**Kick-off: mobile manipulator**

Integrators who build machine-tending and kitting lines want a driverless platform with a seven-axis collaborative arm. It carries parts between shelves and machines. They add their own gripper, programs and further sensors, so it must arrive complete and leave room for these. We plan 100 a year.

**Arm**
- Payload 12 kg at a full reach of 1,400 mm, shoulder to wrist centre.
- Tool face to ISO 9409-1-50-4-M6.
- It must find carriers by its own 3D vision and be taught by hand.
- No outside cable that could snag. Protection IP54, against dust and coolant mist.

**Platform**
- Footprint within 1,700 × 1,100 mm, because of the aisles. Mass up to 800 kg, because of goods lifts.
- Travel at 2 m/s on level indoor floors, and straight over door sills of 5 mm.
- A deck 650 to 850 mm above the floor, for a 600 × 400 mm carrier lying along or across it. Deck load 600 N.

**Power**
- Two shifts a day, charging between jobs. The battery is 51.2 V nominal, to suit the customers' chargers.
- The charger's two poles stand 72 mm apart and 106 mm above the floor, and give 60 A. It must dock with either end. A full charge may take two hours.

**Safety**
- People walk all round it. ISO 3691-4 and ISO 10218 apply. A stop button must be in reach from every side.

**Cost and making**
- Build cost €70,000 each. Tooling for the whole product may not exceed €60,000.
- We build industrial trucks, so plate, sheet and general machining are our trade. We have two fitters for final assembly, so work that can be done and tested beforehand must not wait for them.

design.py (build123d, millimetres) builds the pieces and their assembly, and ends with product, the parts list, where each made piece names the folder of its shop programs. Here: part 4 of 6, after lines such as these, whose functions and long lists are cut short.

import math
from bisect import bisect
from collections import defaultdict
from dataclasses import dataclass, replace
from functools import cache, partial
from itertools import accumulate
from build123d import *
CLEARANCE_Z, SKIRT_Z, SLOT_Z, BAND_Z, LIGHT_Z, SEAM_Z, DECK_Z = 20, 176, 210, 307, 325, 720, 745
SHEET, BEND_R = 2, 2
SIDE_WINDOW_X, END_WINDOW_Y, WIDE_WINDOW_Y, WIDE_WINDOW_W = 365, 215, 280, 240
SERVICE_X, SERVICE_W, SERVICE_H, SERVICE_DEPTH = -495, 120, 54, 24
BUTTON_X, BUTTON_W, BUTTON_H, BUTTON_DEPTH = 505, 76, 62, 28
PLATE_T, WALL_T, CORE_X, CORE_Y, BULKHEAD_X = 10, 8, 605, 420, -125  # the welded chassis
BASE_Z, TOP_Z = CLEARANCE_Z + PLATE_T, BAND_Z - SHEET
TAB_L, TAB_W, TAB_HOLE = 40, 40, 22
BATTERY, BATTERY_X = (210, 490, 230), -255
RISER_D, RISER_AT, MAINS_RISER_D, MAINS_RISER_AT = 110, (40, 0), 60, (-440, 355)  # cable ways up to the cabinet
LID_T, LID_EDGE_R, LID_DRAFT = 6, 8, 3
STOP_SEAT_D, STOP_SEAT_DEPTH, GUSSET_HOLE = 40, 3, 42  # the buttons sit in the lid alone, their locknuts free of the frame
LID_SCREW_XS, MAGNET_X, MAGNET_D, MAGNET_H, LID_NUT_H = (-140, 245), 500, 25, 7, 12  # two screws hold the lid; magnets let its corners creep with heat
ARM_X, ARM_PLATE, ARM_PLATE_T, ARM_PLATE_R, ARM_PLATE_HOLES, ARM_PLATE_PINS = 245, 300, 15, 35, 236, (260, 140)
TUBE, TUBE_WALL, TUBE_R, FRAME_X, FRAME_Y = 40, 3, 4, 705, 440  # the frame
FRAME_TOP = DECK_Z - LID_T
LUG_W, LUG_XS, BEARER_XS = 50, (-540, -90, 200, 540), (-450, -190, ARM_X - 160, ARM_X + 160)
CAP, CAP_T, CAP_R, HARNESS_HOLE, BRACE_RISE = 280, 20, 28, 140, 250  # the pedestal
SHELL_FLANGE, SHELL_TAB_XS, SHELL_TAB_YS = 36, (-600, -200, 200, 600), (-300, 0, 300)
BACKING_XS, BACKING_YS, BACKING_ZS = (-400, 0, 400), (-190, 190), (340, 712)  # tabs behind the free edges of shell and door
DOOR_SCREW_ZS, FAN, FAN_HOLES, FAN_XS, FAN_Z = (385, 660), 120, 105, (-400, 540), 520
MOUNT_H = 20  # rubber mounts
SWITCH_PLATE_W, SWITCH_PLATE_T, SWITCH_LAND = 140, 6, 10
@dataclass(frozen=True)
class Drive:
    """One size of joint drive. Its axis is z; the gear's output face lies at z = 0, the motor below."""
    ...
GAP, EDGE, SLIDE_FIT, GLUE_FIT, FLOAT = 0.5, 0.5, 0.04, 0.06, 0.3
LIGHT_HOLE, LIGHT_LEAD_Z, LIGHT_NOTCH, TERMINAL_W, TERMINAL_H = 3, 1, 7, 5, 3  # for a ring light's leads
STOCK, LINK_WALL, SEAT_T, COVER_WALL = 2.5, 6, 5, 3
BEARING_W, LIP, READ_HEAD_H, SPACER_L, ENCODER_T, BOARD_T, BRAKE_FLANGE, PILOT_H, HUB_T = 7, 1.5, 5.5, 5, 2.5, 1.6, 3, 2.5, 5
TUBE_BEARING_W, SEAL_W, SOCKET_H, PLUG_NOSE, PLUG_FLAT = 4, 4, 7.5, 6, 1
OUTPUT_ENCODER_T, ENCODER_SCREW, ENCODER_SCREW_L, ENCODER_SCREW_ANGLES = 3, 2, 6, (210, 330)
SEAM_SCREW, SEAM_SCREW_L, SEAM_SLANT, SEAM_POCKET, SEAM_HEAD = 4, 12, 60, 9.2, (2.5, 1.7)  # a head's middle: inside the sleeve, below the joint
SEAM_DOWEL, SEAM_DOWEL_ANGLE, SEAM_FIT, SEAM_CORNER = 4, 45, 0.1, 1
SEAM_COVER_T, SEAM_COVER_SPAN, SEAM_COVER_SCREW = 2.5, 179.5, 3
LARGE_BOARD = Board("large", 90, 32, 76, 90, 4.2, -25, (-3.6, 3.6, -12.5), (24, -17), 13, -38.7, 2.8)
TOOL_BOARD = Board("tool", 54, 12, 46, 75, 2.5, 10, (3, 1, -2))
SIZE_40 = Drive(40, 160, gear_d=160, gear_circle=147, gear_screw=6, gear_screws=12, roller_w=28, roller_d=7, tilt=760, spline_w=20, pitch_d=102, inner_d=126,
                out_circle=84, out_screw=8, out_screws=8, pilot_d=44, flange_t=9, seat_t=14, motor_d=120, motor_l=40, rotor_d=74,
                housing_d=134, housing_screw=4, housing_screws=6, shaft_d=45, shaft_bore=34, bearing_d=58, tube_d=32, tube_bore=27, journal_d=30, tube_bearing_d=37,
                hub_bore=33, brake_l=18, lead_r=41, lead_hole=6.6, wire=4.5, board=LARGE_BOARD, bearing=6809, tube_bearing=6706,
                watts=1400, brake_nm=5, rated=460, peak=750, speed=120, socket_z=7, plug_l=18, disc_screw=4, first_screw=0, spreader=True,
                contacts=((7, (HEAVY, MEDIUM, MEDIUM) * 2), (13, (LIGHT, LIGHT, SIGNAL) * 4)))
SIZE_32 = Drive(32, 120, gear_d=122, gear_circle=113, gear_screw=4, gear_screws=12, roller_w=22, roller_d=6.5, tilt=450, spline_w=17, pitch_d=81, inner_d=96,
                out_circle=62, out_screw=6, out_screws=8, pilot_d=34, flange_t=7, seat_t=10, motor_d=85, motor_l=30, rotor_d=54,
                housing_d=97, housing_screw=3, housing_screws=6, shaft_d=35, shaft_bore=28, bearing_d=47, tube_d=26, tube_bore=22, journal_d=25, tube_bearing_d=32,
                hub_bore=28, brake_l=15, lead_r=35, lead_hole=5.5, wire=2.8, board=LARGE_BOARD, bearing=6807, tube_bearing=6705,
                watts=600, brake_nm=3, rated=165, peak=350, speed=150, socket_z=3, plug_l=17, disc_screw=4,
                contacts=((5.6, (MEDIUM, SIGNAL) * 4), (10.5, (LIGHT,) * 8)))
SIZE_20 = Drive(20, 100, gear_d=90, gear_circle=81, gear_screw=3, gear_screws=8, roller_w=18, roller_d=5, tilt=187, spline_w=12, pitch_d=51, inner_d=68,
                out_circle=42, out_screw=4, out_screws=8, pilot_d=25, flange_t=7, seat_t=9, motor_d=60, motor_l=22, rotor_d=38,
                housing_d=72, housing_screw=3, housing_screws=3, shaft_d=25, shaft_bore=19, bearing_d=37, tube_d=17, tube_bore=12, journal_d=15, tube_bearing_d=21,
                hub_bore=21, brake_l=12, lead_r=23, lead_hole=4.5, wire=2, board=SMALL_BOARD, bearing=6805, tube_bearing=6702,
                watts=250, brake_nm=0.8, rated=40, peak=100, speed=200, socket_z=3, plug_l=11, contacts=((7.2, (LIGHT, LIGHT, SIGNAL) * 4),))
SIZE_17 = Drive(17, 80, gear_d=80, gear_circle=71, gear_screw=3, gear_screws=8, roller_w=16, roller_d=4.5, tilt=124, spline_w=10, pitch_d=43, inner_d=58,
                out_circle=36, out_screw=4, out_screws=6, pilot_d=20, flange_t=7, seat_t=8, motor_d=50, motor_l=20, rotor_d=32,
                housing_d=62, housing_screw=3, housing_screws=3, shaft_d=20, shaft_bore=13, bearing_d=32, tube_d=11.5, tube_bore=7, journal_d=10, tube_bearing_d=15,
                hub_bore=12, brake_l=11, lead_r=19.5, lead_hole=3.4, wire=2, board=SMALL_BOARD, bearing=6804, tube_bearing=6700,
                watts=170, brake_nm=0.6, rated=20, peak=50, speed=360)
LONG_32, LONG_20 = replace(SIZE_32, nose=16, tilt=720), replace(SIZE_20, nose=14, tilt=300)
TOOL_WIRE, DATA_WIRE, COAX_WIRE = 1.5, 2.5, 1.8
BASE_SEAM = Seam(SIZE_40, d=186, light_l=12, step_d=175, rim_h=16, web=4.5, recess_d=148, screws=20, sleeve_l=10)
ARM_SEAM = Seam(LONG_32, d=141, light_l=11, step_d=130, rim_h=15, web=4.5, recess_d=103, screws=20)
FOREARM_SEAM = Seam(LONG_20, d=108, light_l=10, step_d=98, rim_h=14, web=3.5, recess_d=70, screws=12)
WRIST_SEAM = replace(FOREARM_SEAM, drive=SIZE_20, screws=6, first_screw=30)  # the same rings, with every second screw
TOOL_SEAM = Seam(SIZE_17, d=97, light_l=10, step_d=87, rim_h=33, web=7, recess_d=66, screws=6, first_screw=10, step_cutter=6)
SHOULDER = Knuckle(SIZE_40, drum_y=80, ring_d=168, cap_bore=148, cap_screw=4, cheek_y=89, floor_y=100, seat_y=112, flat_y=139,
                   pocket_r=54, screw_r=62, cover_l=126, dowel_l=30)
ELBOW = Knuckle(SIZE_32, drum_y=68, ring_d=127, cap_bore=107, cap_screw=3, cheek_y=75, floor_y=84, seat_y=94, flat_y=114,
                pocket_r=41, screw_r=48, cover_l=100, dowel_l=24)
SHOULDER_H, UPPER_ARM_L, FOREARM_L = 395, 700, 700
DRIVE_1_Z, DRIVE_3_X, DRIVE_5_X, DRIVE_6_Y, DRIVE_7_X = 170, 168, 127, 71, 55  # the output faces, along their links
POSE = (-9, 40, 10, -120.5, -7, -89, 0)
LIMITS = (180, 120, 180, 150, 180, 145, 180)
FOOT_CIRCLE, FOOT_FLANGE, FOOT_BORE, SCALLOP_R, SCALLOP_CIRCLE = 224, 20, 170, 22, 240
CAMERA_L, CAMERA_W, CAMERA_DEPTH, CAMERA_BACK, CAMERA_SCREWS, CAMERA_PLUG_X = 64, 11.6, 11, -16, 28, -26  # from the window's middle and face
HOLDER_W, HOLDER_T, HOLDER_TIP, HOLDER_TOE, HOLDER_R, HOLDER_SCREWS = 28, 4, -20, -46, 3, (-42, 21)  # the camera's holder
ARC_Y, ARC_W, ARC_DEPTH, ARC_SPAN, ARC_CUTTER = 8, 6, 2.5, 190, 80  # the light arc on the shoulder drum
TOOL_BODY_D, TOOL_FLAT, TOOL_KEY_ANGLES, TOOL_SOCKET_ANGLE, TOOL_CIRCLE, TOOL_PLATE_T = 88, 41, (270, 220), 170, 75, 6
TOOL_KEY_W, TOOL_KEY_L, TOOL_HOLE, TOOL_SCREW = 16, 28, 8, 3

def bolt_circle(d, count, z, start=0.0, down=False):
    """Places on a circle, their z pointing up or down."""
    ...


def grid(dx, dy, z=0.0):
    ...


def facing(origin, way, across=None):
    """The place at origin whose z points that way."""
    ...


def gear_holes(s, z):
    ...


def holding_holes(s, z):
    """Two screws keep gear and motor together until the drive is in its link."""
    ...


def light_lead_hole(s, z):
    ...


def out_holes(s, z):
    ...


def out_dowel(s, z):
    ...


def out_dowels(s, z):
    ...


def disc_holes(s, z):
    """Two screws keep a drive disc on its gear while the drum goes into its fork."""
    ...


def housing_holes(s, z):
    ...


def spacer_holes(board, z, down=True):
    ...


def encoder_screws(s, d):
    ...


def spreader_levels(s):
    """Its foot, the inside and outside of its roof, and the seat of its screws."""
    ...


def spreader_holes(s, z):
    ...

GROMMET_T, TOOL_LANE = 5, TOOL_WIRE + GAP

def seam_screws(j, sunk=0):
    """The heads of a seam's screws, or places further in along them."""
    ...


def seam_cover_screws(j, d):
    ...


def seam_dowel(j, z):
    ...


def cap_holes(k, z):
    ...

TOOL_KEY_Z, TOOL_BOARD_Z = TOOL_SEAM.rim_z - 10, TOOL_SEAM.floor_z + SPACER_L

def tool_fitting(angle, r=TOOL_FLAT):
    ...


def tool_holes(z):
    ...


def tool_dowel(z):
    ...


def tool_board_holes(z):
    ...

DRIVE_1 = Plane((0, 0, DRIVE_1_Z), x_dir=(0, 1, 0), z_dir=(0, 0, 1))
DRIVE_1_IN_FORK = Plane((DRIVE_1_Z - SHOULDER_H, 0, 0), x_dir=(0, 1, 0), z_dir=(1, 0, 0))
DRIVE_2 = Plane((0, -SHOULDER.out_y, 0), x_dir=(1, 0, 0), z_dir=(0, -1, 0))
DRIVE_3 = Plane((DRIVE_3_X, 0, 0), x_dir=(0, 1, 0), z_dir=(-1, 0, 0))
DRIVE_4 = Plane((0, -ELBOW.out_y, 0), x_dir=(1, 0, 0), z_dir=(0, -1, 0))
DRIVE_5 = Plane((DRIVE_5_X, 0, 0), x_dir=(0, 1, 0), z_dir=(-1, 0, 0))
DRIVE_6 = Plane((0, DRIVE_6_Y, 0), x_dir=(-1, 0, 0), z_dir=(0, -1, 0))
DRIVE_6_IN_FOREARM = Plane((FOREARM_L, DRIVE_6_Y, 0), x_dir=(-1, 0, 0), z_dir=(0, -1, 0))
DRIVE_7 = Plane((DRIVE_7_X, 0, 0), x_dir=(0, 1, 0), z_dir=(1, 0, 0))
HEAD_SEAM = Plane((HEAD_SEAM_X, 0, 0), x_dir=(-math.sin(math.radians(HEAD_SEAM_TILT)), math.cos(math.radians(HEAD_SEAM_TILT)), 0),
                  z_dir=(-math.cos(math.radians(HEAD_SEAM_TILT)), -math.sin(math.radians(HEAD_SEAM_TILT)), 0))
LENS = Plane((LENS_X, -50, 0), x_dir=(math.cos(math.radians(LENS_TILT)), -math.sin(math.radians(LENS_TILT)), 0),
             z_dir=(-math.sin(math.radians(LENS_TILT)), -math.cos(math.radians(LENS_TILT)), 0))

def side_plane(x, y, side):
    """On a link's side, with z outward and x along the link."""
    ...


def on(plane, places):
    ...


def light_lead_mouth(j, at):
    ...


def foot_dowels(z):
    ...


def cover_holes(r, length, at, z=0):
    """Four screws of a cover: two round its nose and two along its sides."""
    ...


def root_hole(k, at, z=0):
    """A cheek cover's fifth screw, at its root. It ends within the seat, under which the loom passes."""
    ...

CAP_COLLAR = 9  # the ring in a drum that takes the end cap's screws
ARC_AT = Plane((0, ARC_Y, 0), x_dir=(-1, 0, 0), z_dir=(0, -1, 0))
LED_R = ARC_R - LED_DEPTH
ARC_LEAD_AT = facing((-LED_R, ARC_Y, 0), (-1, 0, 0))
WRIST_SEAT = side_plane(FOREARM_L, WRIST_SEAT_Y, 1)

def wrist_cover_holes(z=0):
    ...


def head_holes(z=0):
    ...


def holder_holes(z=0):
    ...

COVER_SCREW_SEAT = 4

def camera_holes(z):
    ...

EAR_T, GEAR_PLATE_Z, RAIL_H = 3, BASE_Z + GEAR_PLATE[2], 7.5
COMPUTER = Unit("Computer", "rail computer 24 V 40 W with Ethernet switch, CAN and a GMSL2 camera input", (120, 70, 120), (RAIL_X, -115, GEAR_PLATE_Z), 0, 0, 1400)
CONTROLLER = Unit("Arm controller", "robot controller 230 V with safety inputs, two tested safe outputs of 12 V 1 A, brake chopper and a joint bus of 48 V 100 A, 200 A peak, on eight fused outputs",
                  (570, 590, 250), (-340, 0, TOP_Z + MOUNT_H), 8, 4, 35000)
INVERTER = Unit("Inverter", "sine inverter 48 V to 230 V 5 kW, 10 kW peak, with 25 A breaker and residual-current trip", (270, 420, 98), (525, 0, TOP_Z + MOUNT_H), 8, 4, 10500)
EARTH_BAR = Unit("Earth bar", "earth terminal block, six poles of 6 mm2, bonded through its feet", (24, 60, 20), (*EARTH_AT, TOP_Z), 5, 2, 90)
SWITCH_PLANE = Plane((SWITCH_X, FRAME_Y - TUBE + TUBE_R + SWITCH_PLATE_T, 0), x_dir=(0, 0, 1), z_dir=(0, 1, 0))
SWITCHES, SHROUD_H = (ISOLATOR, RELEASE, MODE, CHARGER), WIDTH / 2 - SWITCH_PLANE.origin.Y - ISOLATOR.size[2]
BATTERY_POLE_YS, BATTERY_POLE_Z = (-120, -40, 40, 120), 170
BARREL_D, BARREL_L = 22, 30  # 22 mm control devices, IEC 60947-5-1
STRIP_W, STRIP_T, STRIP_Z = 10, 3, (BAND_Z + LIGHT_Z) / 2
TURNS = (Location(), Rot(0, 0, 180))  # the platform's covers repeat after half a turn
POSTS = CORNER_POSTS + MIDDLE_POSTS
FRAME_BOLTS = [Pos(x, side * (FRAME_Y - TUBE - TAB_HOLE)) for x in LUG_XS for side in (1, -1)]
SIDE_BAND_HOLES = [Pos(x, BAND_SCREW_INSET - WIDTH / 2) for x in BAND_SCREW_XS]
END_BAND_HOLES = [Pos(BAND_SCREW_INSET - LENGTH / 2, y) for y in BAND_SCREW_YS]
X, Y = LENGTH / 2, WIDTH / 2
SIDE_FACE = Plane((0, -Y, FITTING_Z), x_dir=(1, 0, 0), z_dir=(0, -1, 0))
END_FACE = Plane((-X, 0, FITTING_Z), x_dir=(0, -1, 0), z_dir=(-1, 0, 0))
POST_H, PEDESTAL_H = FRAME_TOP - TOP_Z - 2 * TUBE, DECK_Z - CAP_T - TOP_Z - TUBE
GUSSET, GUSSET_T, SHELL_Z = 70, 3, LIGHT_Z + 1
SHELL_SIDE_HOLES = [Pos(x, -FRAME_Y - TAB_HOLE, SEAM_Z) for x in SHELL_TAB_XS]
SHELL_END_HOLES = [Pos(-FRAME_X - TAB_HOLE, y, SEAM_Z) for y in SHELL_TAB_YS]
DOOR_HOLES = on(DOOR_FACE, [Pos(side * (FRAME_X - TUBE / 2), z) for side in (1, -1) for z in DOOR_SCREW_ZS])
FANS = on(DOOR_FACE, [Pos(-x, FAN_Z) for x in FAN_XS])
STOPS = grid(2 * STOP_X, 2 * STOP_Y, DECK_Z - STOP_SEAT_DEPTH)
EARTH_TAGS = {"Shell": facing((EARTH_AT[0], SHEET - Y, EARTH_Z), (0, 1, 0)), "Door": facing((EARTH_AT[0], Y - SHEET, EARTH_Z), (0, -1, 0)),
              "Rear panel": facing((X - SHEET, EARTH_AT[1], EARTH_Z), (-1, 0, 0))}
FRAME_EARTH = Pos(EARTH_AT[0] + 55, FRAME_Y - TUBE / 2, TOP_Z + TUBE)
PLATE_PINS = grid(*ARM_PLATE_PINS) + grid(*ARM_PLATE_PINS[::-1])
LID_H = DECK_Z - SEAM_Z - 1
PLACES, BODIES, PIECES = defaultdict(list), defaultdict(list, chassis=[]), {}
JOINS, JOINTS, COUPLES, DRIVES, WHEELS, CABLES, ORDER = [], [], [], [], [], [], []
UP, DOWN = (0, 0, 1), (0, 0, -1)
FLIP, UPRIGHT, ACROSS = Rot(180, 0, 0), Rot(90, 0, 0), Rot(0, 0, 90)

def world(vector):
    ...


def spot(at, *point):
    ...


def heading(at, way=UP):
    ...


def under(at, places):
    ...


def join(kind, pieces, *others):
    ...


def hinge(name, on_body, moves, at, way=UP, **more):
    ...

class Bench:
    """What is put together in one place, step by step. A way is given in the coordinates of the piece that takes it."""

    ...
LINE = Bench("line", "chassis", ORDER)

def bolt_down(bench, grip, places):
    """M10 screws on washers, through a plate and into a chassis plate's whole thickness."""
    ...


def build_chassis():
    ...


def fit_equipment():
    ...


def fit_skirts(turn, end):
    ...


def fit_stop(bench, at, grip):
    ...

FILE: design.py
def fit_bands(turn, end, hand):
    band, face = Bench(f"{end} band", "chassis"), turn * END_FACE.location
    wall = band.put("End band", turn)
    rim = band.put("End rim", turn * Pos(0, 0, BAND_Z))
    join("weld", wall, rim, band.put("End roof", turn * Pos(0, 0, SLOT_Z), DOWN))
    join("glue", rim, band.put("End light line", turn * Pos(0, 0, BAND_Z)))
    join("glue", wall, band.put("Window", face * Pos(END_WINDOW_Y, 0), DOWN, X - CORE_X + 10), band.put("Wide window", face * Pos(-WIDE_WINDOW_Y, 0), DOWN, X - CORE_X + 10))
    LINE.take(band, heading(face), X - CORE_X + 10)
    band, face = Bench(f"{hand} band", "chassis"), turn * SIDE_FACE.location
    wall = band.put("Side band", turn)
    join("glue", wall, band.put("Side light line", turn * Pos(0, -Y, BAND_Z)))
    panes = sorted((face * Pos(side * SIDE_WINDOW_X, 0) for side in (-1, 1)), key=lambda pane: pane.position.X)
    windows = band.put("Window", panes, DOWN, 70)
    join("glue", wall, windows, band.put("Button cup", face * Pos(BUTTON_X, 0), DOWN, 70), band.put("Panel cup", face * Pos(SERVICE_X, 0), DOWN, 70))
    join("glue", windows[1:], band.put("Antenna", panes[1] * Pos(0, 0, -SHEET) * FLIP, UP, 70))
    fit_stop(band, face * Pos(BUTTON_X, 0, -BUTTON_DEPTH), COVER_WALL)
    band.put("Service panel", face * Pos(SERVICE_X, 0, -SERVICE_DEPTH))
    band.put("Locknut", face * Pos(SERVICE_X, 0, -SERVICE_DEPTH - COVER_WALL) * FLIP, UP, BARREL_L)
    LINE.take(band, heading(face), Y - CORE_Y + 10)
    LINE.screws("Button", 5, SHEET + PLATE_T, under(turn * Pos(0, 0, BAND_Z), SIDE_BAND_HOLES + END_BAND_HOLES))


def build_platform():
    build_chassis()
    fit_equipment()
    for turn, end in zip(TURNS, ("rear", "front")):
        fit_skirts(turn, end)
    top = LINE.put("Top plate", Pos(0, 0, TOP_Z))
    LINE.screws("Countersunk", 10, PLATE_T + 22, under(Pos(0, 0, TOP_Z), POSTS))
    join("snap", top, LINE.put("Riser grommet", Pos(*RISER_AT, TOP_Z - PLATE_T / 2)), LINE.put("Mains grommet", Pos(*MAINS_RISER_AT, TOP_Z - PLATE_T / 2)))
    for row in zip(TURNS, ("rear", "front"), ("right", "left")):
        fit_bands(*row)


# ---------------------------------------------------------------- Assembly: cabinet
def weld_frame():
    frame, low, high = Bench("frame", "chassis"), TOP_Z + TUBE / 2, FRAME_TOP - TUBE / 2
    x_end, y_side, stand, on_end = FRAME_X - TUBE / 2, FRAME_Y - TUBE / 2, CAP / 2 - TUBE / 2, Rot(0, -90, 0)
    sills = {-1: frame.put("Long rail", Pos(0, -y_side, low))}
    floor = {x: frame.put("Cross rail", Pos(x, 0, low) * ACROSS) for x in (-x_end, ARM_X - stand, ARM_X + stand, x_end)}
    sills[1] = frame.put("Long rail", Pos(0, y_side, low))
    join("weld", sills[-1] + sills[1], *floor.values())
    corners, posts = {}, []
    for i in (-1, 1):
        for j in (-1, 1):
            x, inward = ARM_X + i * stand, TUBE / 2 * math.sqrt(0.5)
            corners[i, j] = frame.put("Corner post", Pos(i * x_end, j * y_side, (low + high) / 2) * on_end, (1, 0, 0))
            posts.append(frame.put("Pedestal post", Pos(x, j * stand, TOP_Z + TUBE + PEDESTAL_H / 2) * on_end, (1, 0, 0)))
            middle = (x, j * (CAP / 2 + BRACE_RISE / 2 - inward), TOP_Z + TUBE + BRACE_RISE / 2 - inward)
            brace = frame.put("Brace", facing(middle, (j, 0, 0), (0, j, -1)), (0, 1, 0))
            join("weld", corners[i, j], sills[j])
            join("weld", floor[x], posts[-1], brace)
            join("weld", brace, posts[-1])
    cap = frame.put("Pedestal cap", Pos(ARM_X, 0, DECK_Z))
    tops = {j: frame.put("Long rail", Pos(0, j * y_side, high)) for j in (-1, 1)}
    ends = {i: frame.put("Cross rail", Pos(i * x_end, 0, high) * ACROSS) for i in (-1, 1)}
    bearers = [frame.put("Cross rail", Pos(x, 0, high) * ACROSS) for x in BEARER_XS]
    join("weld", cap, *posts, *bearers[-2:])
    join("weld", tops[-1] + tops[1], *ends.values(), *bearers)
    for (i, j), post in corners.items():
        corner = Pos(i * (FRAME_X - TUBE), j * (FRAME_Y - TUBE), FRAME_TOP - GUSSET_T / 2) * facing((0, 0, 0), (0, 0, i * j), (-i, 0, 0))
        join("weld", post, tops[j])
        join("weld", frame.put("Gusset", corner, (0, 0, i * j)), tops[j], ends[i])
    side_tabs = lambda j, xs, z: frame.put("Tab", [Pos(x, j * FRAME_Y, z) * Rot(0, 0, 90 * j) for x in xs], (1, 0, 0))
    end_tabs = lambda i, ys, z: frame.put("Tab", [Pos(i * FRAME_X, y, z) * Rot(0, 0, 90 - 90 * i) for y in ys], (1, 0, 0))
    join("weld", tops[-1], side_tabs(-1, SHELL_TAB_XS, SEAM_Z - SHEET))
    join("weld", tops[1], side_tabs(1, BACKING_XS, BACKING_ZS[1]))
    for i in (-1, 1):
        join("weld", ends[i], end_tabs(i, SHELL_TAB_YS, SEAM_Z - SHEET))
        join("weld", floor[i * x_end], end_tabs(i, BACKING_YS, BACKING_ZS[0]))
        join("weld", sills[i], side_tabs(i, BACKING_XS, BACKING_ZS[0]), frame.put("Frame lug", [Pos(x, i * (FRAME_Y - TUBE), TOP_Z) * Rot(0, 0, -90 * i) for x in LUG_XS], DOWN))
        join("weld", corners[i, 1], frame.put("Door post", [hole * Pos(0, 0, -SHEET) for hole in DOOR_HOLES if hole.position.X * i > 0]))
        join("weld", tops[i], frame.put("Tab", [Pos(x, i * (FRAME_Y - TUBE), FRAME_TOP - MAGNET_H) * Rot(0, 0, -90 * i) for x in (-MAGNET_X, MAGNET_X)], (1, 0, 0)))
    join("weld", tops[1], frame.put("Frame lug", [Pos(x, FRAME_Y - TUBE, FRAME_TOP - LID_NUT_H - WALL_T) * Rot(0, 0, -90) for x in LID_SCREW_XS], (1, 0, 0)))
    join("weld", frame.put("Switch plate", SWITCH_PLANE.location, UP, 60), sills[1], tops[1])
    join("weld", frame.put("Frame earth tag", FRAME_EARTH, UP, 20), sills[1])
    join("glue", frame.put("Light strip", Pos(0, 0, STRIP_Z), DOWN), *sills.values())
    return frame, cap


def earthed(name):
    """A panel with the tag for its earth lead."""
    panel = Bench(name.lower(), "chassis")
    sheet = panel.put(name, Location())
    join("weld", panel.put("Earth tag", EARTH_TAGS[name], UP, 20), sheet)
    return panel


def fit_lid(cap):
    """The lid comes on and off with its stop buttons, whose leads plug in."""
    lid, y = Bench("lid", "chassis"), FRAME_Y - TUBE - TAB_HOLE
    nuts = [Pos(x, y, FRAME_TOP) for x in LID_SCREW_XS]
    join("glue", cap, LINE.put("Cap seal", Pos(ARM_X, 0, DECK_Z)))
    join("glue", lid.put("Lid", Pos(0, 0, DECK_Z - LID_H)), lid.put("Magnet", grid(2 * MAGNET_X, 2 * y, FRAME_TOP), DOWN), lid.put("Lid nut", nuts, DOWN))
    for stop in STOPS:
        fit_stop(lid, stop, LID_T - STOP_SEAT_DEPTH)
    LINE.take(lid, UP, 60)
    bolt_down(LINE, WALL_T, [nut * Pos(0, 0, -LID_NUT_H - WALL_T) * FLIP for nut in nuts])
    LINE.round_corner((0, 0, -60), (0, Y + 30 - y, 0))


def build_cabinet():
    for unit in (CONTROLLER, INVERTER):
        LINE.put("Rubber mount", [place * Pos(0, 0, -EAR_T - MOUNT_H) for place in unit.places()])
        LINE.put(unit.name, Pos(unit.at))
        LINE.screws("Cap", unit.screw, EAR_T + 8, unit.places())
    LINE.put(EARTH_BAR.name, Pos(EARTH_BAR.at))
    LINE.screws("Cap", EARTH_BAR.screw, EAR_T + PLATE_T, EARTH_BAR.places())
    frame, cap = weld_frame()
    LINE.take(frame, UP, DECK_Z - TOP_Z)
    bolt_down(LINE, WALL_T, under(Pos(0, 0, TOP_Z + WALL_T), FRAME_BOLTS))
    for unit, handles in zip(SWITCHES, (["Isolator handle"], ["Brake release knob"], [], [])):
        at = SWITCH_PLANE.location * Pos(unit.at)
        LINE.unit([(unit.name, "chassis", at), *((handle, "chassis", at * Pos(0, 0, unit.size[2])) for handle in handles)])
        LINE.screws("Cap", unit.screw, EAR_T + SWITCH_PLATE_T, on(SWITCH_PLANE, unit.places()))
    for name in ("Shell", "Rear panel"):
        LINE.take(earthed(name), UP, DECK_Z - TOP_Z)
    LINE.screws("Button", 6, SHEET + WALL_T, SHELL_SIDE_HOLES + [turn * hole for turn in TURNS for hole in SHELL_END_HOLES])
    fit_lid(cap)
    join("press", cap, LINE.dowels(8, 30, under(Pos(ARM_X, 0, DECK_Z - 18), [PLATE_PINS[0], PLATE_PINS[3]])))
    plate = LINE.put("Arm plate", BASE)
    LINE.screws("Countersunk", 12, ARM_PLATE_T + CAP_T, under(BASE, grid(ARM_PLATE_HOLES, ARM_PLATE_HOLES)))
    join("press", plate, LINE.dowels(8, 24, under(BASE, foot_dowels(-ARM_PLATE_T))))


def close_cabinet():
    door = earthed("Door")
    for fan in FANS:
        door.put("Fan", fan * Pos(0, 0, -SHEET), DOWN)
        door.screws("Button", 4, SHEET + 11, under(fan, grid(FAN_HOLES, FAN_HOLES)))
    LINE.take(door, (0, 1, 0), 60)
    LINE.screws("Button", 6, SHEET + 11, DOOR_HOLES)


# ---------------------------------------------------------------- Assembly: arm
@dataclass(frozen=True)
class Joint:
    """One axis of the arm: its drive as it lies in the link that holds it, and in the link that its output is bolted to."""

    number: int
    drive: Drive
    holder: str
    held_at: Location
    driven: str
    driven_at: Location


BASE = Pos(ARM_X, 0, DECK_Z + ARM_PLATE_T)
FORK = BASE * Pos(0, 0, SHOULDER_H) * Rot(0, -90, 0) * Rot(POSE[0], 0, 0)
DRUM = FORK * Rot(0, POSE[1], 0)
UPPER_ARM = DRUM * Rot(POSE[2], 0, 0)
ELBOW_BODY = UPPER_ARM * Pos(UPPER_ARM_L, 0, 0) * Rot(0, POSE[3], 0)
FOREARM = ELBOW_BODY * Rot(POSE[4], 0, 0)
HEAD = FOREARM * Pos(FOREARM_L, 0, 0) * Rot(0, POSE[5], 0)
FLANGE = HEAD * Rot(POSE[6], 0, 0)
LINKS = {"chassis": BASE, "fork": FORK, "drum": DRUM, "upper arm": UPPER_ARM, "elbow": ELBOW_BODY, "forearm": FOREARM, "head": HEAD, "flange": FLANGE}
J1, J2, J3, J4, J5, J6, J7 = ARM_JOINTS = (
    Joint(1, SIZE_40, "chassis", BASE * DRIVE_1.location, "fork", FORK * DRIVE_1_IN_FORK.location),
    Joint(2, SIZE_40, "drum", DRUM * DRIVE_2.location, "fork", FORK * DRIVE_2.location),
    Joint(3, LONG_32, "upper arm", UPPER_ARM * DRIVE_3.location, "drum", DRUM * DRIVE_3.location),
    Joint(4, SIZE_32, "elbow", ELBOW_BODY * DRIVE_4.location, "upper arm", UPPER_ARM * Pos(UPPER_ARM_L, 0, 0) * DRIVE_4.location),
    Joint(5, LONG_20, "forearm", FOREARM * DRIVE_5.location, "elbow", ELBOW_BODY * DRIVE_5.location),
    Joint(6, SIZE_20, "forearm", FOREARM * DRIVE_6_IN_FOREARM.location, "head", HEAD * DRIVE_6.location),
    Joint(7, SIZE_17, "head", HEAD * DRIVE_7.location, "flange", FLANGE * DRIVE_7.location))
LIT_SEAMS = {1: BASE_SEAM, 3: ARM_SEAM, 5: FOREARM_SEAM, 6: WRIST_SEAM, 7: TOOL_SEAM}
TOOL_AT = J7.driven_at * Pos(0, 0, TOOL_SEAM.rim_z)


def fit_bearing(bench, s, at, inner_body, way, travel):
    return bench.unit([(f"Bearing {s.bearing} outer ring", bench.body, at), (f"Bearing {s.bearing} inner ring", inner_body, at)], way, travel)


def fit_drive(link, j):
    """Builds a drive as one cartridge, and screws it into its link. Behind a long gear lie the same pieces as behind a short one."""
    gear, s, axis = j.drive, replace(j.drive, nose=0), f"axis {j.number}"
    face, at, out = j.held_at, j.held_at * Pos(0, 0, -gear.nose), j.driven_at * Pos(0, 0, -gear.nose)
    drive, spindle = Bench(f"{axis} drive", j.holder), Bench(f"{axis} spindle", f"{axis} rotor")
    named, long = lambda name, size=s: f"{name} {size.label}", 20 - gear.board_z
    shaft = spindle.put(named("Rotor shaft"), at)
    rotor = spindle.put(named("Rotor"), at, DOWN, long)
    join("glue", shaft, rotor)
    join("press", shaft, spindle.put(named("Clamp ring"), at, DOWN, long))
    housing = drive.put(named("Motor housing"), at)
    front = fit_bearing(drive, s, at * Pos(0, 0, s.flange_z + GAP - BEARING_W), spindle.body, DOWN, long)
    stator = drive.put(named("Stator"), at, DOWN, long)
    drive.take(spindle, heading(at, DOWN), long)
    wave = drive.put(named("Wave generator", gear), face, UP, long, spindle.body)  # pressed on by its hub, while a sleeve backs the shaft
    rear = fit_bearing(drive, s, at * Pos(0, 0, s.housing_z - BEARING_W), spindle.body, DOWN, long)
    seat = drive.put(named("Rear seat"), at, DOWN, long)
    bush = drive.put(named("Lead bush"), at * Pos(0, s.lead_r), DOWN)
    _, disc = drive.unit([(named("Brake"), j.holder, at), (named("Brake disc"), spindle.body, at)], DOWN)
    foot, _, _, seat_z = spreader_levels(s)
    reach, shared = BRAKE_FLANGE + BEARING_W + LIP + 9, spreader_holes(s, foot) * s.spreader
    drive.screws("Cap", s.housing_screw, reach, under(at, [hole for hole in housing_holes(s, foot) if hole not in shared]))
    _, ring, _, flexspline, _, output = drive.unit([*((named(name, gear), j.holder, face) for name in ("Circular spline", "Roller ring", "Lip seal")),
                                                    *((named(name, gear), j.driven, j.driven_at) for name in ("Flexspline", "Shaft seal", "Output flange"))])
    drive.screws("Cap", s.gear_screw, -1 - gear.seat_z, under(face, holding_holes(s, -1)))
    tube = drive.put(named("Cable tube"), out, UP, long, j.driven)
    pilot = drive.unit([(f"Bearing {s.tube_bearing} {ring} ring", body, at * Pos(0, 0, s.shaft_z)) for ring, body in (("outer", spindle.body), ("inner", j.driven))], DOWN, 20)
    join("glue", shaft, pilot[0], drive.put(named("Motor encoder ring"), at, DOWN, 20, spindle.body))
    drive.put(named("Read head"), at, DOWN, 20)
    drive.put("Spacer", under(at, spacer_holes(s.board, s.brake_z - READ_HEAD_H)), UP, 15)
    drive.put(named("Output encoder ring"), out, DOWN, 20, j.driven)
    drive.put("Encoder screw", under(out, encoder_screws(s, s.journal_d - 1 + 2 * ENCODER_SCREW_L)), UP, 12, j.driven)
    board = drive.put(f"Drive board {s.board.name}", at * Pos(0, 0, s.board_z) * FLIP, UP, 20)
    drive.screws("Cap", 3, BOARD_T + 4, under(at, spacer_holes(s.board, s.board_z - BOARD_T)))
    if s.spreader:
        join("glue", board, drive.pour("Gap filler", at))
        drive.put("Heat spreader", at, DOWN)
        drive.screws("Cap", s.housing_screw, reach + foot - seat_z, under(at, spreader_holes(s, seat_z)))
    if j.number in LIT_SEAMS:
        join("glue", ring, drive.put(named("Lead sleeve", gear), face * light_lead_hole(s, 0), UP, 10 - gear.seat_z), drive.put("Light terminal", face * light_lead_hole(s, -1), UP, 10))
    join("glue", housing, stator, front[0])
    join("glue", seat, rear[0], bush)
    join("glue", shaft, disc)
    join("press", shaft, front[1], rear[1], wave)
    join("press", tube, output)
    link.take(drive, heading(at), long + s.mouth_z)
    link.screws("Cap", s.gear_screw, s.seat_t - 1 - gear.seat_z, under(face, gear_holes(s, -1)))

    inner, outer = list(LINKS)[j.number - 1:j.number + 1]
    way = heading(LINKS[outer], (1, 0, 0) if j.number % 2 else (0, 1, 0))
    sense = round(way.dot(heading(at))) * (1 if j.driven == outer else -1)
    limit, angle = LIMITS[j.number - 1], POSE[j.number - 1]
    hinge(axis, inner, outer, Pos(face.position), way, range=[-limit - angle, limit - angle])
    hinge(spindle.body, j.holder, spindle.body, at * Pos(0, 0, s.stator_z))
    COUPLES.append({"follows": spindle.body, "drive": axis, "ratio": -s.ratio * sense, "between": wave + flexspline, "unit": True})
    DRIVES.append({"joint": axis, "by": stator + rotor, "rated": s.rated, "peak": s.peak, "speed": s.speed, "brake": True})
    return output


def fit_socket(bench, j, hub):
    socket = bench.put(f"Hub socket size {j.drive.size}", j.driven_at, UP, 40, j.driven)
    join("glue", hub, socket)
    return socket


def fit_plug(bench, j, socket):
    join("snap", socket, bench.put(f"Hub plug size {j.drive.size}", j.driven_at, UP, 50, j.driven))


def fit_cover(bench, name, gasket, at, seat, body):
    """A printed cover with its self-adhesive gasket."""
    piece = Bench(f"{name.lower()} {len(PLACES[name]) + 1}", body)
    join("glue", piece.put(name, at), piece.put(gasket, seat, DOWN, 10))
    bench.take(piece, heading(seat), 50)


def fit_roll_drive(link, casting, j, name, ring):
    """A drive behind a light ring, with the piece that is bolted to its output."""
    s, seam = j.drive, LIT_SEAMS[j.number]
    join("press", fit_drive(link, j), link.dowels(s.dowel_d, 2 * s.dowel_d + 4, [j.driven_at * out_dowel(s, -s.dowel_d)], j.driven))
    join("glue", casting, link.put(f"Light bush {name}", j.held_at * light_lead_mouth(seam, Plane.XY), UP, 15), link.put(f"Ring light {name}", j.held_at),
         link.put(f"Light ring {name}", j.held_at))
    hub = link.put(ring, j.driven_at, body=j.driven)
    link.screws("Cap", s.out_screw, seam.floor_z + s.out_depth - 1, under(j.driven_at, out_holes(s, seam.floor_z)), j.driven)
    return hub


def fit_seam_drive(link, casting, j, name):
    """A roll drive that is ready for the next link. That link's loom is plugged in before the seam closes."""
    seam, hub = LIT_SEAMS[j.number], fit_roll_drive(link, casting, j, name, f"Output ring {name}")
    join("press", hub, link.dowels(SEAM_DOWEL, 2 * SEAM_DOWEL, [j.driven_at * seam_dowel(seam, seam.joint_z - SEAM_DOWEL)], j.driven))
    fit_plug(link, j, fit_socket(link, j, hub))


def close_seam(j, name):
    """The neck turns with its link, which brings each screw round to the driver."""
    # Pilots, gear seats and lead holes are wetted with a sealant that stays soft enough to part; it isn't drawn
    seam = LIT_SEAMS[j.number]

    def screws(size, length, places):
        for place in under(j.driven_at, places):
            LINE.screws("Countersunk", size, length, [place], j.driven)
            if j is J6 and size == SEAM_SCREW:  # they come from beyond the forearm's sweep
                LINE.round_corner(heading(place) * 100)

    screws(SEAM_SCREW, SEAM_SCREW_L, seam_screws(seam))
    LINE.put(f"Seam cover {name}", [j.driven_at * turn for turn in TURNS], (0, 1, 0), seam.d / 2 + 10, j.driven)
    screws(SEAM_COVER_SCREW, SEAM_COVER_T + LINK_WALL, seam_cover_screws(seam, seam.d - 0.4))

def fit_knuckle(drum, j, k, name, fork):
    """Completes a drum, lowers it between the cheeks of its fork, plugs in the fork's loom through the driven hub, and closes the cheeks."""
    s, cap_at = k.drive, LINKS[j.holder] * side_plane(0, k.drum_y, 1).location
    output, sunk = fit_drive(drum, j), k.disc_h - s.disc_screw - 1
    socket = fit_socket(drum, j, drum.put(f"Drive disc {name}", j.driven_at, body=j.driven))
    drum.screws("Cap", s.disc_screw, sunk + 2.5 * s.disc_screw, under(j.driven_at, disc_holes(s, sunk)), j.driven)
    cap = drum.put(f"End cap {name}", cap_at)
    drum.screws("Cap", k.cap_screw, k.cap_h - k.cap_screw + CAP_COLLAR, under(cap_at, cap_holes(k, k.cap_h - k.cap_screw - GAP)))
    outer, inner = fit_bearing(drum, SIZE_40, cap_at * Pos(0, 0, k.cap_h - BEARING_W), j.driven, UP, 20)
    join("glue", cap, outer)
    LINE.take(drum, heading(fork, (1, 0, 0)), k.ring_d + 30)
    join("press", output, LINE.put(f"Pull dowel {name}", under(j.driven_at, out_dowels(s, -s.dowel_d)), UP, k.dowel_l + 20, j.driven))
    for side, room in ((-1, k.floor_y - k.out_y + s.out_depth - 1), (1, k.floor_y - k.cheek_y)):
        floor = fork * side_plane(0, k.floor_y, side).location
        hub = LINE.put(f"Pivot hub {name}", floor, body=j.driven)
        LINE.screws("Cap", s.out_screw, HUB_T + room, under(floor, out_holes(s, HUB_T)), j.driven)
    join("press", hub, inner)
    fit_plug(LINE, j, socket)
    for side in (-1, 1):
        seat = fork * side_plane(0, k.seat_y, side).location
        fit_cover(LINE, f"Cheek cover {name}", f"Cheek gasket {name}", LINKS[j.driven] * Rot(180 * (side < 0), 0, 0), seat, j.driven)
        LINE.screws("Cap", 3, COVER_SCREW_SEAT + 6, under(seat, cover_holes(k.screw_r, k.cover_l, Plane.XY, COVER_SCREW_SEAT)), j.driven)
        LINE.screws("Cap", 3, COVER_SCREW_SEAT + SEAT_T, [seat * root_hole(k, Plane.XY, COVER_SCREW_SEAT)], j.driven)


def build_arm():
    foot = Bench("foot", "chassis")
    casting = foot.put("Foot", BASE)
    fit_seam_drive(foot, casting, J1, "base")
    join("glue", casting, foot.put("Harness seal", J1.held_at * Pos(0, 0, -DRIVE_1_Z), DOWN))
    LINE.take(foot, UP, 40)
    LINE.screws("Cap", 10, FOOT_FLANGE - 4 + ARM_PLATE_T, under(BASE, bolt_circle(FOOT_CIRCLE, 4, FOOT_FLANGE - 4, 45)))
    LINE.put("Shoulder fork", FORK, (1, 0, 0), body="fork")
    close_seam(J1, "base")

    drum = Bench("drum", "drum")
    casting, bush = drum.put("Shoulder drum", DRUM), drum.put("Light bush arc", DRUM * ARC_LEAD_AT, UP, 15)
    join("glue", casting, bush, *(drum.put(name, DRUM * ARC_AT.location, (1, 0, 0), 120) for name in ("Arc light", "Light arc")))
    fit_knuckle(drum, J2, SHOULDER, "shoulder", FORK)

    upper_arm = Bench("upper arm", "upper arm")
    fit_seam_drive(upper_arm, upper_arm.put("Upper arm", UPPER_ARM), J3, "arm")
    LINE.take(upper_arm, heading(UPPER_ARM, (1, 0, 0)), 60)
    close_seam(J3, "arm")

    elbow = Bench("elbow", "elbow")
    elbow.put("Elbow body", ELBOW_BODY)
    fit_knuckle(elbow, J4, ELBOW, "elbow", UPPER_ARM * Pos(UPPER_ARM_L, 0, 0))

    forearm = Bench("forearm", "forearm")
    casting = forearm.put("Forearm", FOREARM)
    for j in (J5, J6):
        fit_seam_drive(forearm, casting, j, "wrist")
    fit_cover(forearm, "Wrist cover", "Wrist gasket", FOREARM, FOREARM * WRIST_SEAT.location, "forearm")
    forearm.screws("Cap", 3, COVER_SCREW_SEAT + 6, under(FOREARM, wrist_cover_holes(COVER_SCREW_SEAT)))
    LINE.take(forearm, heading(FOREARM, (1, 0, 0)), 60)
    close_seam(J5, "wrist")

    head, sensor, lens = Bench("head", "head"), Bench("sensor head", "head"), HEAD * LENS.location
    body = fit_roll_drive(head, head.put("Wrist housing", HEAD), J7, "tool", "Tool body")
    join("press", body, head.put("Harness grommet size 17", J7.driven_at * Pos(0, 0, TOOL_SEAM.floor_z - GROMMET_T), UP, 40, "flange"))
    head.put("Spacer", under(J7.driven_at, tool_board_holes(TOOL_SEAM.floor_z)), UP, 40, "flange")
    head.put("Tool board", J7.driven_at * Pos(0, 0, TOOL_BOARD_Z), body="flange")
    head.screws("Cap", 3, BOARD_T + 4, under(J7.driven_at, tool_board_holes(TOOL_BOARD_Z + BOARD_T)), "flange")
    join("press", body, head.dowels(3, 10, [J7.driven_at * tool_dowel(TOOL_SEAM.rim_z - 5)], "flange"))
    join("glue", body, head.put("Tool key", [J7.driven_at * tool_fitting(angle) for angle in TOOL_KEY_ANGLES], UP, 20, "flange"))
    head.put("Tool socket", J7.driven_at * tool_fitting(TOOL_SOCKET_ANGLE), UP, 20, "flange")
    head.put("Tool flange", TOOL_AT, body="flange")
    head.screws("Cap", TOOL_SCREW, TOOL_PLATE_T - 3.5 + 6, under(TOOL_AT, tool_holes(TOOL_PLATE_T - 3.5)), "flange")
    LINE.take(head, heading(J6.held_at), 60)
    close_seam(J6, "wrist")
    camera, seam = Bench("camera", "head"), HEAD * HEAD_SEAM.location
    camera.put("Camera holder", HEAD)
    camera.put("Camera", lens * Pos(0, 0, CAMERA_BACK))
    camera.screws("Cap", 3, HOLDER_T + 4, under(lens, camera_holes(CAMERA_BACK - HOLDER_T)))
    LINE.take(camera, heading(seam), 40)
    LINE.screws("Cap", 3, HOLDER_T + 6, under(HEAD, holder_holes(HOLDER_T)), "head")
    join("glue", sensor.put("Head shell", HEAD), sensor.put("Lens window", lens * Pos(0, 0, -SHEET)), sensor.put("Head gasket", seam, DOWN, 10))
    LINE.take(sensor, heading(seam), 80)
    LINE.screws("Cap", 3, COVER_SCREW_SEAT + 6, under(HEAD, head_holes(COVER_SCREW_SEAT)), "head")


# ---------------------------------------------------------------- Cables
# Cable ties, lugs and the plugs on boards and units are left out
RED, BLUE, GREEN, GREY, ORANGE, YELLOW, COAX = (f"{colour} rubber" for colour in ("red", "blue", "green", "grey", "orange", "yellow", "black"))
CABLE_BEND = 3.6  # in diameters
FOOT_WIRE_X = LARGE_BOARD.hole_x + CABLE_BEND * SIZE_40.wire + 1  # where drive 1's own pair rises through the foot
HARNESS_Z = 500
TOOL_PORT_R, LIGHT_PORT_Y = 17, 4.4
BRAKE_PORT = 210  # an angle round a drive
ENCODER_PORT_X, ENCODER_PORT_INSET = -10, 5


def lay(d, finish, *corners):
    """A cable through (body, point) corners, each of them rounded."""
    points = [Vector(point) for _, point in corners]
    ways = [(b - a).normalized() for a, b in zip(points, points[1:])]
    through = [(corners[0][0], points[0], ways[0])]
    for (body, _), point, way, on_way in zip(corners[1:], points[1:], ways, ways[1:]):
        turn, r = math.radians(way.get_angle(on_way)), CABLE_BEND * d
        if turn < 0.1:
            through.append((body, point, (way + on_way).normalized()))
            continue
        reach, bow = r * math.tan(turn / 2), (on_way - way).normalized() * (r / math.cos(turn / 2) - r)
        through += [(body, point - way * reach, way)] * ((point - way * reach - through[-1][1]).dot(way) > 0.5 * d)
        through += [(body, point + bow, (way + on_way).normalized())] * (turn > 0.9) + [(body, point + on_way * reach, on_way)]
    through = through[:-1] if (points[-1] - through[-1][1]).dot(ways[-1]) < 0.5 * d else through
    through.append((corners[-1][0], points[-1], ways[-1]))
    CABLES.append({"d": d, "finish": finish, "through": [[body, world(point), world(way)] for body, point, way in through]})


def plug_z(s):
    return s.board_z - BOARD_T - s.board.plug_h


def wire_drive(j):
    """A drive's own leads: motor, brake, encoder and light."""
    s, at = j.drive, j.held_at
    lead = lambda d, finish, *points: lay(d, finish, *((j.holder, point) for point in points))
    down = lambda angle, r, z: (spot(at * Rot(0, 0, angle), r, 0, z), spot(at * Rot(0, 0, angle), r, 0, s.board_z))
    lead(round(s.lead_hole - 0.9, 1), ORANGE, *down(90, s.lead_r, s.stator_z - s.motor_l))
    lead(2, GREY, *down(BRAKE_PORT, s.board.circle / 2, s.brake_z))
    y, z = ENCODER_PORT_INSET - s.board.circle / 2, s.brake_z - READ_HEAD_H + 1
    lead(1.5, GREEN, spot(at, -3.5, y, z), spot(at, ENCODER_PORT_X, y, z), spot(at, ENCODER_PORT_X, y, s.board_z))
    for y, finish in ((-0.5, BLUE), (0.5, RED)):
        r, pad = s.gear_circle / 2, (s.board.d / 2 - 2, LIGHT_PORT_Y + y, s.board_z + 1.4)
        if j.number in LIT_SEAMS:
            lead(0.9, finish, *(spot(at, x, y, LIGHT_LEAD_Z) for x in (LIT_SEAMS[j.number].step_d / 2, r)))
            lead(0.9, finish, *(spot(at, *corner) for corner in [(r, y, LIGHT_LEAD_Z), (r, y, s.rear_z - 6), (s.board.d / 2 + 4, *pad[1:]), pad]))
        elif j is J2:
            corners = [(-LED_R, ARC_Y, y), (10 - LED_R, ARC_Y, y), (10 - LED_R, 54, y), (-45, 58 + y, -48), (20, 61 + y, -62), (60, 64 + y, -25), (56, 65.6, pad[1])]
            lead(0.9, finish, *(spot(DRUM, *corner) for corner in corners), spot(at, *pad))


# The arm's loom is flat: each drive and the tool have a pair of their own, and the pairs lie side by side. So does the data cable with the camera's.
DATA, TOOL = 0, 8
LOOM = {DATA: DATA_WIRE, **{j.number: j.drive.wire for j in (J7, J5, J3, J2, J4, J6)}, TOOL: TOOL_WIRE}
POLES, WIRE_GAP, BUS_SIDE, COAX_SIDE = ((-1, BLUE), (1, RED)), 0.2, 1, -1
LOOM_FRAMES = {**LINKS, "chassis": BASE * Rot(0, -90, 0)}
# Its corners in each link. In drum, elbow and head it lies in a loop, so that its plug can be drawn 60 out of the neck.
LOOM_CORNERS = {"fork": ((-168, 0), (-158, -58), (-108, -101), (-70, -126), (0, -126)),
                "drum": ((62, 71), (100, 40), (100, -36), (126, -36), (126, 0)),
                "upper arm": ((346, 0), (450, -20), (560, -58), (616, -81), (646, -96), (672, -104), (700, -104)),
                "elbow": ((48, 58), (76, 28), (76, -28), (97, -28), (97, 0)),
                "forearm": ((274, 0), (420, 15), (520, 62), (600, 98), (636, 116), (656, 144), (665, 172)),
                "head": ((0, 40.5), (-38, 34), (-60, 18), (-92, 12), (-92, -12), (-66, -12), (-58, 12), (-40, 22))}


def lanes(first):
    """Where each pair lies across the loom that feeds the drives from this one on."""
    widths = {member: d + WIRE_GAP for member, d in LOOM.items() if member == DATA or member >= first}
    return {member: edge - (width + sum(widths.values())) / 2 for (member, width), edge in zip(widths.items(), accumulate(widths.values()))}


def stations(body, first, *points):
    """Corners of the loom's middle, each with its body, the way across it and its lanes."""
    return [(body, point, heading(LOOM_FRAMES[body]), lanes(first)) for point in points]


def in_link(body, first):
    return stations(body, first, *(spot(LINKS[body], *corner) for corner in LOOM_CORNERS[body]))


def at_plug(j, first):
    return stations(j.driven, first, spot(j.driven_at, 0, 0, j.drive.socket_z + SOCKET_H + j.drive.plug_l))


def in_tube(j, first):
    """From the hub socket through the cable tube, in which the loom twists with the joint, to the board's far side."""
    s = j.drive
    driven = stations(j.driven, first, spot(j.driven_at, 0, 0, -PILOT_H), spot(j.driven_at, 0, 0, -12))
    held = stations(j.holder, first, spot(j.held_at, 0, 0, s.brake_z + 12), spot(j.held_at, 0, 0, plug_z(s)))
    return [*driven, (j.holder, (driven[1][1] + held[0][1]) / 2, (driven[1][2] + held[0][2]).normalized(), lanes(first)), *held]


def strand(route, member, pole=0):
    """The corners of one wire: in its pair's lane, and to one side of the loom's middle."""
    ways, corners = [(b[1] - a[1]).normalized() for a, b in zip(route, route[1:])], []
    for (body, point, across, lane), way, on_way in zip(route, ways[:1] + ways, ways + ways[-1:]):
        left, on_left = across.cross(way), across.cross(on_way)
        corners.append((body, point + across * lane[member] + (left + on_left) / (1 + left.dot(on_left)) * pole * (LOOM[member] + WIRE_GAP) / 2))
    return corners


def on_board(j, *points):
    return [(j.holder, spot(j.held_at, x, y, plug_z(j.drive))) for x, y in points]


def power_port(j, pole, *xs):
    """Along the board, into the power socket beside its hole."""
    board = j.drive.board
    return on_board(j, *((x, board.hole_ys[pole > 0]) for x in (*xs, board.hole_x)))


def hole_port(j):
    return on_board(j, (j.drive.board.hole_x, j.drive.board.hole_ys[2]))


def outer_port(j, rising=False):
    """Out of the data socket that looks outward, and if there is room, up from the board."""
    x, y = j.drive.board.data_at
    rise = [(j.holder, spot(j.held_at, x + 10, y, plug_z(j.drive) - high)) for high in (0, 20)]
    return on_board(j, (x, y)) + rise * rising


def lay_pairs(route, first):
    for member in range(first, TOOL + 1):
        for pole, finish in POLES:
            lay(LOOM[member], finish, *strand(route, member, pole))


def data(route):
    return strand(route, DATA, BUS_SIDE)


def coax(route):
    return strand(route, DATA, COAX_SIDE)


def wire_foot():
    """From the controller up the pedestal: to drive 1, and through it to its hub socket."""
    def rise(point):
        z = HARNESS_Z + ARM_X - point.X
        return [("chassis", (CONTROLLER.at[0] + CONTROLLER.size[0] / 2, point.Y, z)), ("chassis", (point.X, point.Y, z))]

    tube = in_tube(J1, 2)[::-1]
    for pole, finish in POLES:
        ends = power_port(J1, pole, FOOT_WIRE_X)
        lay(SIZE_40.wire, finish, *rise(ends[0][1]), *ends)
        for member in range(2, TOOL + 1):
            corners = strand(tube, member, pole)
            lay(LOOM[member], finish, *rise(corners[0][1]), *corners)
    ends = outer_port(J1, True)[::-1]
    lay(DATA_WIRE, GREEN, *rise(ends[0][1]), *ends)
    lay(DATA_WIRE, GREEN, *hole_port(J1), *data(tube))
    port, end = COMPUTER.terminal(-8, 0), coax(tube)[0][1]
    lay(COAX_WIRE, COAX, *(("chassis", point) for point in (port, *level(255, port, RISER_AT), *level(HARNESS_Z - 40, RISER_AT, end))), *coax(tube))
    fork = at_plug(J1, 2) + in_link("fork", 2) + at_plug(J2, 2)
    lay_pairs(fork, 2)
    lay(DATA_WIRE, GREEN, *data(fork))
    lay(COAX_WIRE, COAX, *coax(fork))


def wire_cartridge(j):
    """What a cartridge is wired with before it goes into its link: its own pair and the data cable, from its hub socket to its board."""
    tube = in_tube(j, j.number)
    for pole, finish in POLES:
        lay(j.drive.wire, finish, *strand(tube[:-1], j.number, pole), *power_port(j, pole, 0))
    lay(DATA_WIRE, GREEN, *data(tube), *hole_port(j))
    return tube


def wire_arm():
    for j in ARM_JOINTS:
        wire_drive(j)
    wire_foot()
    for j, after in ((J2, J3), (J3, J4), (J4, J5)):
        onward = in_link(j.holder, after.number) + at_plug(after, after.number)
        route = wire_cartridge(j) + onward
        lay_pairs(route, after.number)
        lay(COAX_WIRE, COAX, *coax(route))
        lay(DATA_WIRE, GREEN, *outer_port(j, j is J3), *data(onward))

    # Forearm and head: the loom comes over the boards of axes 6 and 7, and goes on through their tubes.
    tube, forearm, sixth = wire_cartridge(J5), in_link("forearm", 6), in_tube(J6, 7)[::-1]
    head = at_plug(J6, 7) + in_link("head", 7)
    lay_pairs(tube + forearm + sixth, 7)
    lay(COAX_WIRE, COAX, *coax(tube + forearm + sixth))
    lay(COAX_WIRE, COAX, *coax(head)[:5], *(("head", spot(HEAD * LENS.location, CAMERA_PLUG_X, 0, CAMERA_BACK - back)) for back in (12, 0)))
    lay(DATA_WIRE, GREEN, *outer_port(J5, True), *data(forearm), *outer_port(J6))
    lay(DATA_WIRE, GREEN, *hole_port(J6), *data(sixth))
    lay(DATA_WIRE, GREEN, *data(head)[:-2], *outer_port(J7, True)[::-1])
    for pole, finish in POLES:
        lay(SIZE_20.wire, finish, *strand(tube + forearm, 6, pole), *power_port(J6, pole, 12))
        lay(SIZE_17.wire, finish, *strand(head, 7, pole), *power_port(J7, pole, 0))
    z = TOOL_BOARD_Z + BOARD_T + TOOL_BOARD.plug_h
    for wire, finish in enumerate((BLUE, RED, GREEN)):
        lane = (1 - wire) * TOOL_LANE
        start = hole_port(J7) if finish == GREEN else strand(head, TOOL, POLES[wire][0])
        ends = [(0, lane, -12), (0, lane, z), (TOOL_BOARD.hole_x, TOOL_BOARD.hole_ys[wire], z)]
        lay(TOOL_WIRE, finish, *start, *on_board(J7, (0, lane)), ("head", spot(J7.held_at, 0, lane, SIZE_17.brake_z + 12)), *(("flange", spot(J7.driven_at, *end)) for end in ends))
    for angle in (*TOOL_KEY_ANGLES, TOOL_SOCKET_ANGLE):
        corners = [(TOOL_PORT_R, 0, TOOL_BOARD_Z + BOARD_T + 2), (TOOL_PORT_R, 0, TOOL_KEY_Z), (TOOL_FLAT - 12, 0, TOOL_KEY_Z)]
        lay(2 if angle == TOOL_SOCKET_ANGLE else 1.5, GREY, *(("flange", spot(J7.driven_at * Rot(0, 0, angle), *corner)) for corner in corners))


MAIN_WIRE, BRANCH_WIRE, THIN_WIRE = 12, 6, 4  # 35 mm2, 10 mm2, and control or data cables
LANE_XS = (-385, 110)  # between these the cables lie side by side past the battery's two ends
POLES_AT = [Vector(BATTERY_X - BATTERY[0] / 2 - 8, y, BASE_Z + SHEET + BATTERY_POLE_Z) for y in BATTERY_POLE_YS]  # plus, charge port, data, minus
INVERTER_X, CONTROLLER_X = INVERTER.at[0] - INVERTER.size[0] / 2, CONTROLLER.at[0] + CONTROLLER.size[0] / 2


def fixed(d, finish, *points):
    lay(d, finish, *(("chassis", point) for point in points))


def level(z, *spots):
    """Corners at one height, each above a terminal or at (x, y)."""
    return [(Vector(place).X, Vector(place).Y, z) for place in spots]


def over(d, finish, start, z, *spots):
    """Up from one terminal, along at one height, and down to another."""
    fixed(d, finish, start, *level(z, start, *spots), spots[-1])


def lane(y):
    """From the rear bay to the front one, through a notch of the bulkhead."""
    return [(x, y) for x in LANE_XS]


def behind(switch, x, z):
    """A terminal on a switch's back."""
    return SWITCH_PLANE.from_local_coords(Vector(switch.at) + (z, x))


def riser(finish, dx, dy, port, z, *onward):
    """From the control gear up into the cabinet."""
    x, y = RISER_AT[0] + dx, RISER_AT[1] + dy
    fixed(THIN_WIRE, finish, port, *level(z, port, (x, y)), (x, y, Vector(onward[0]).Z), *onward)
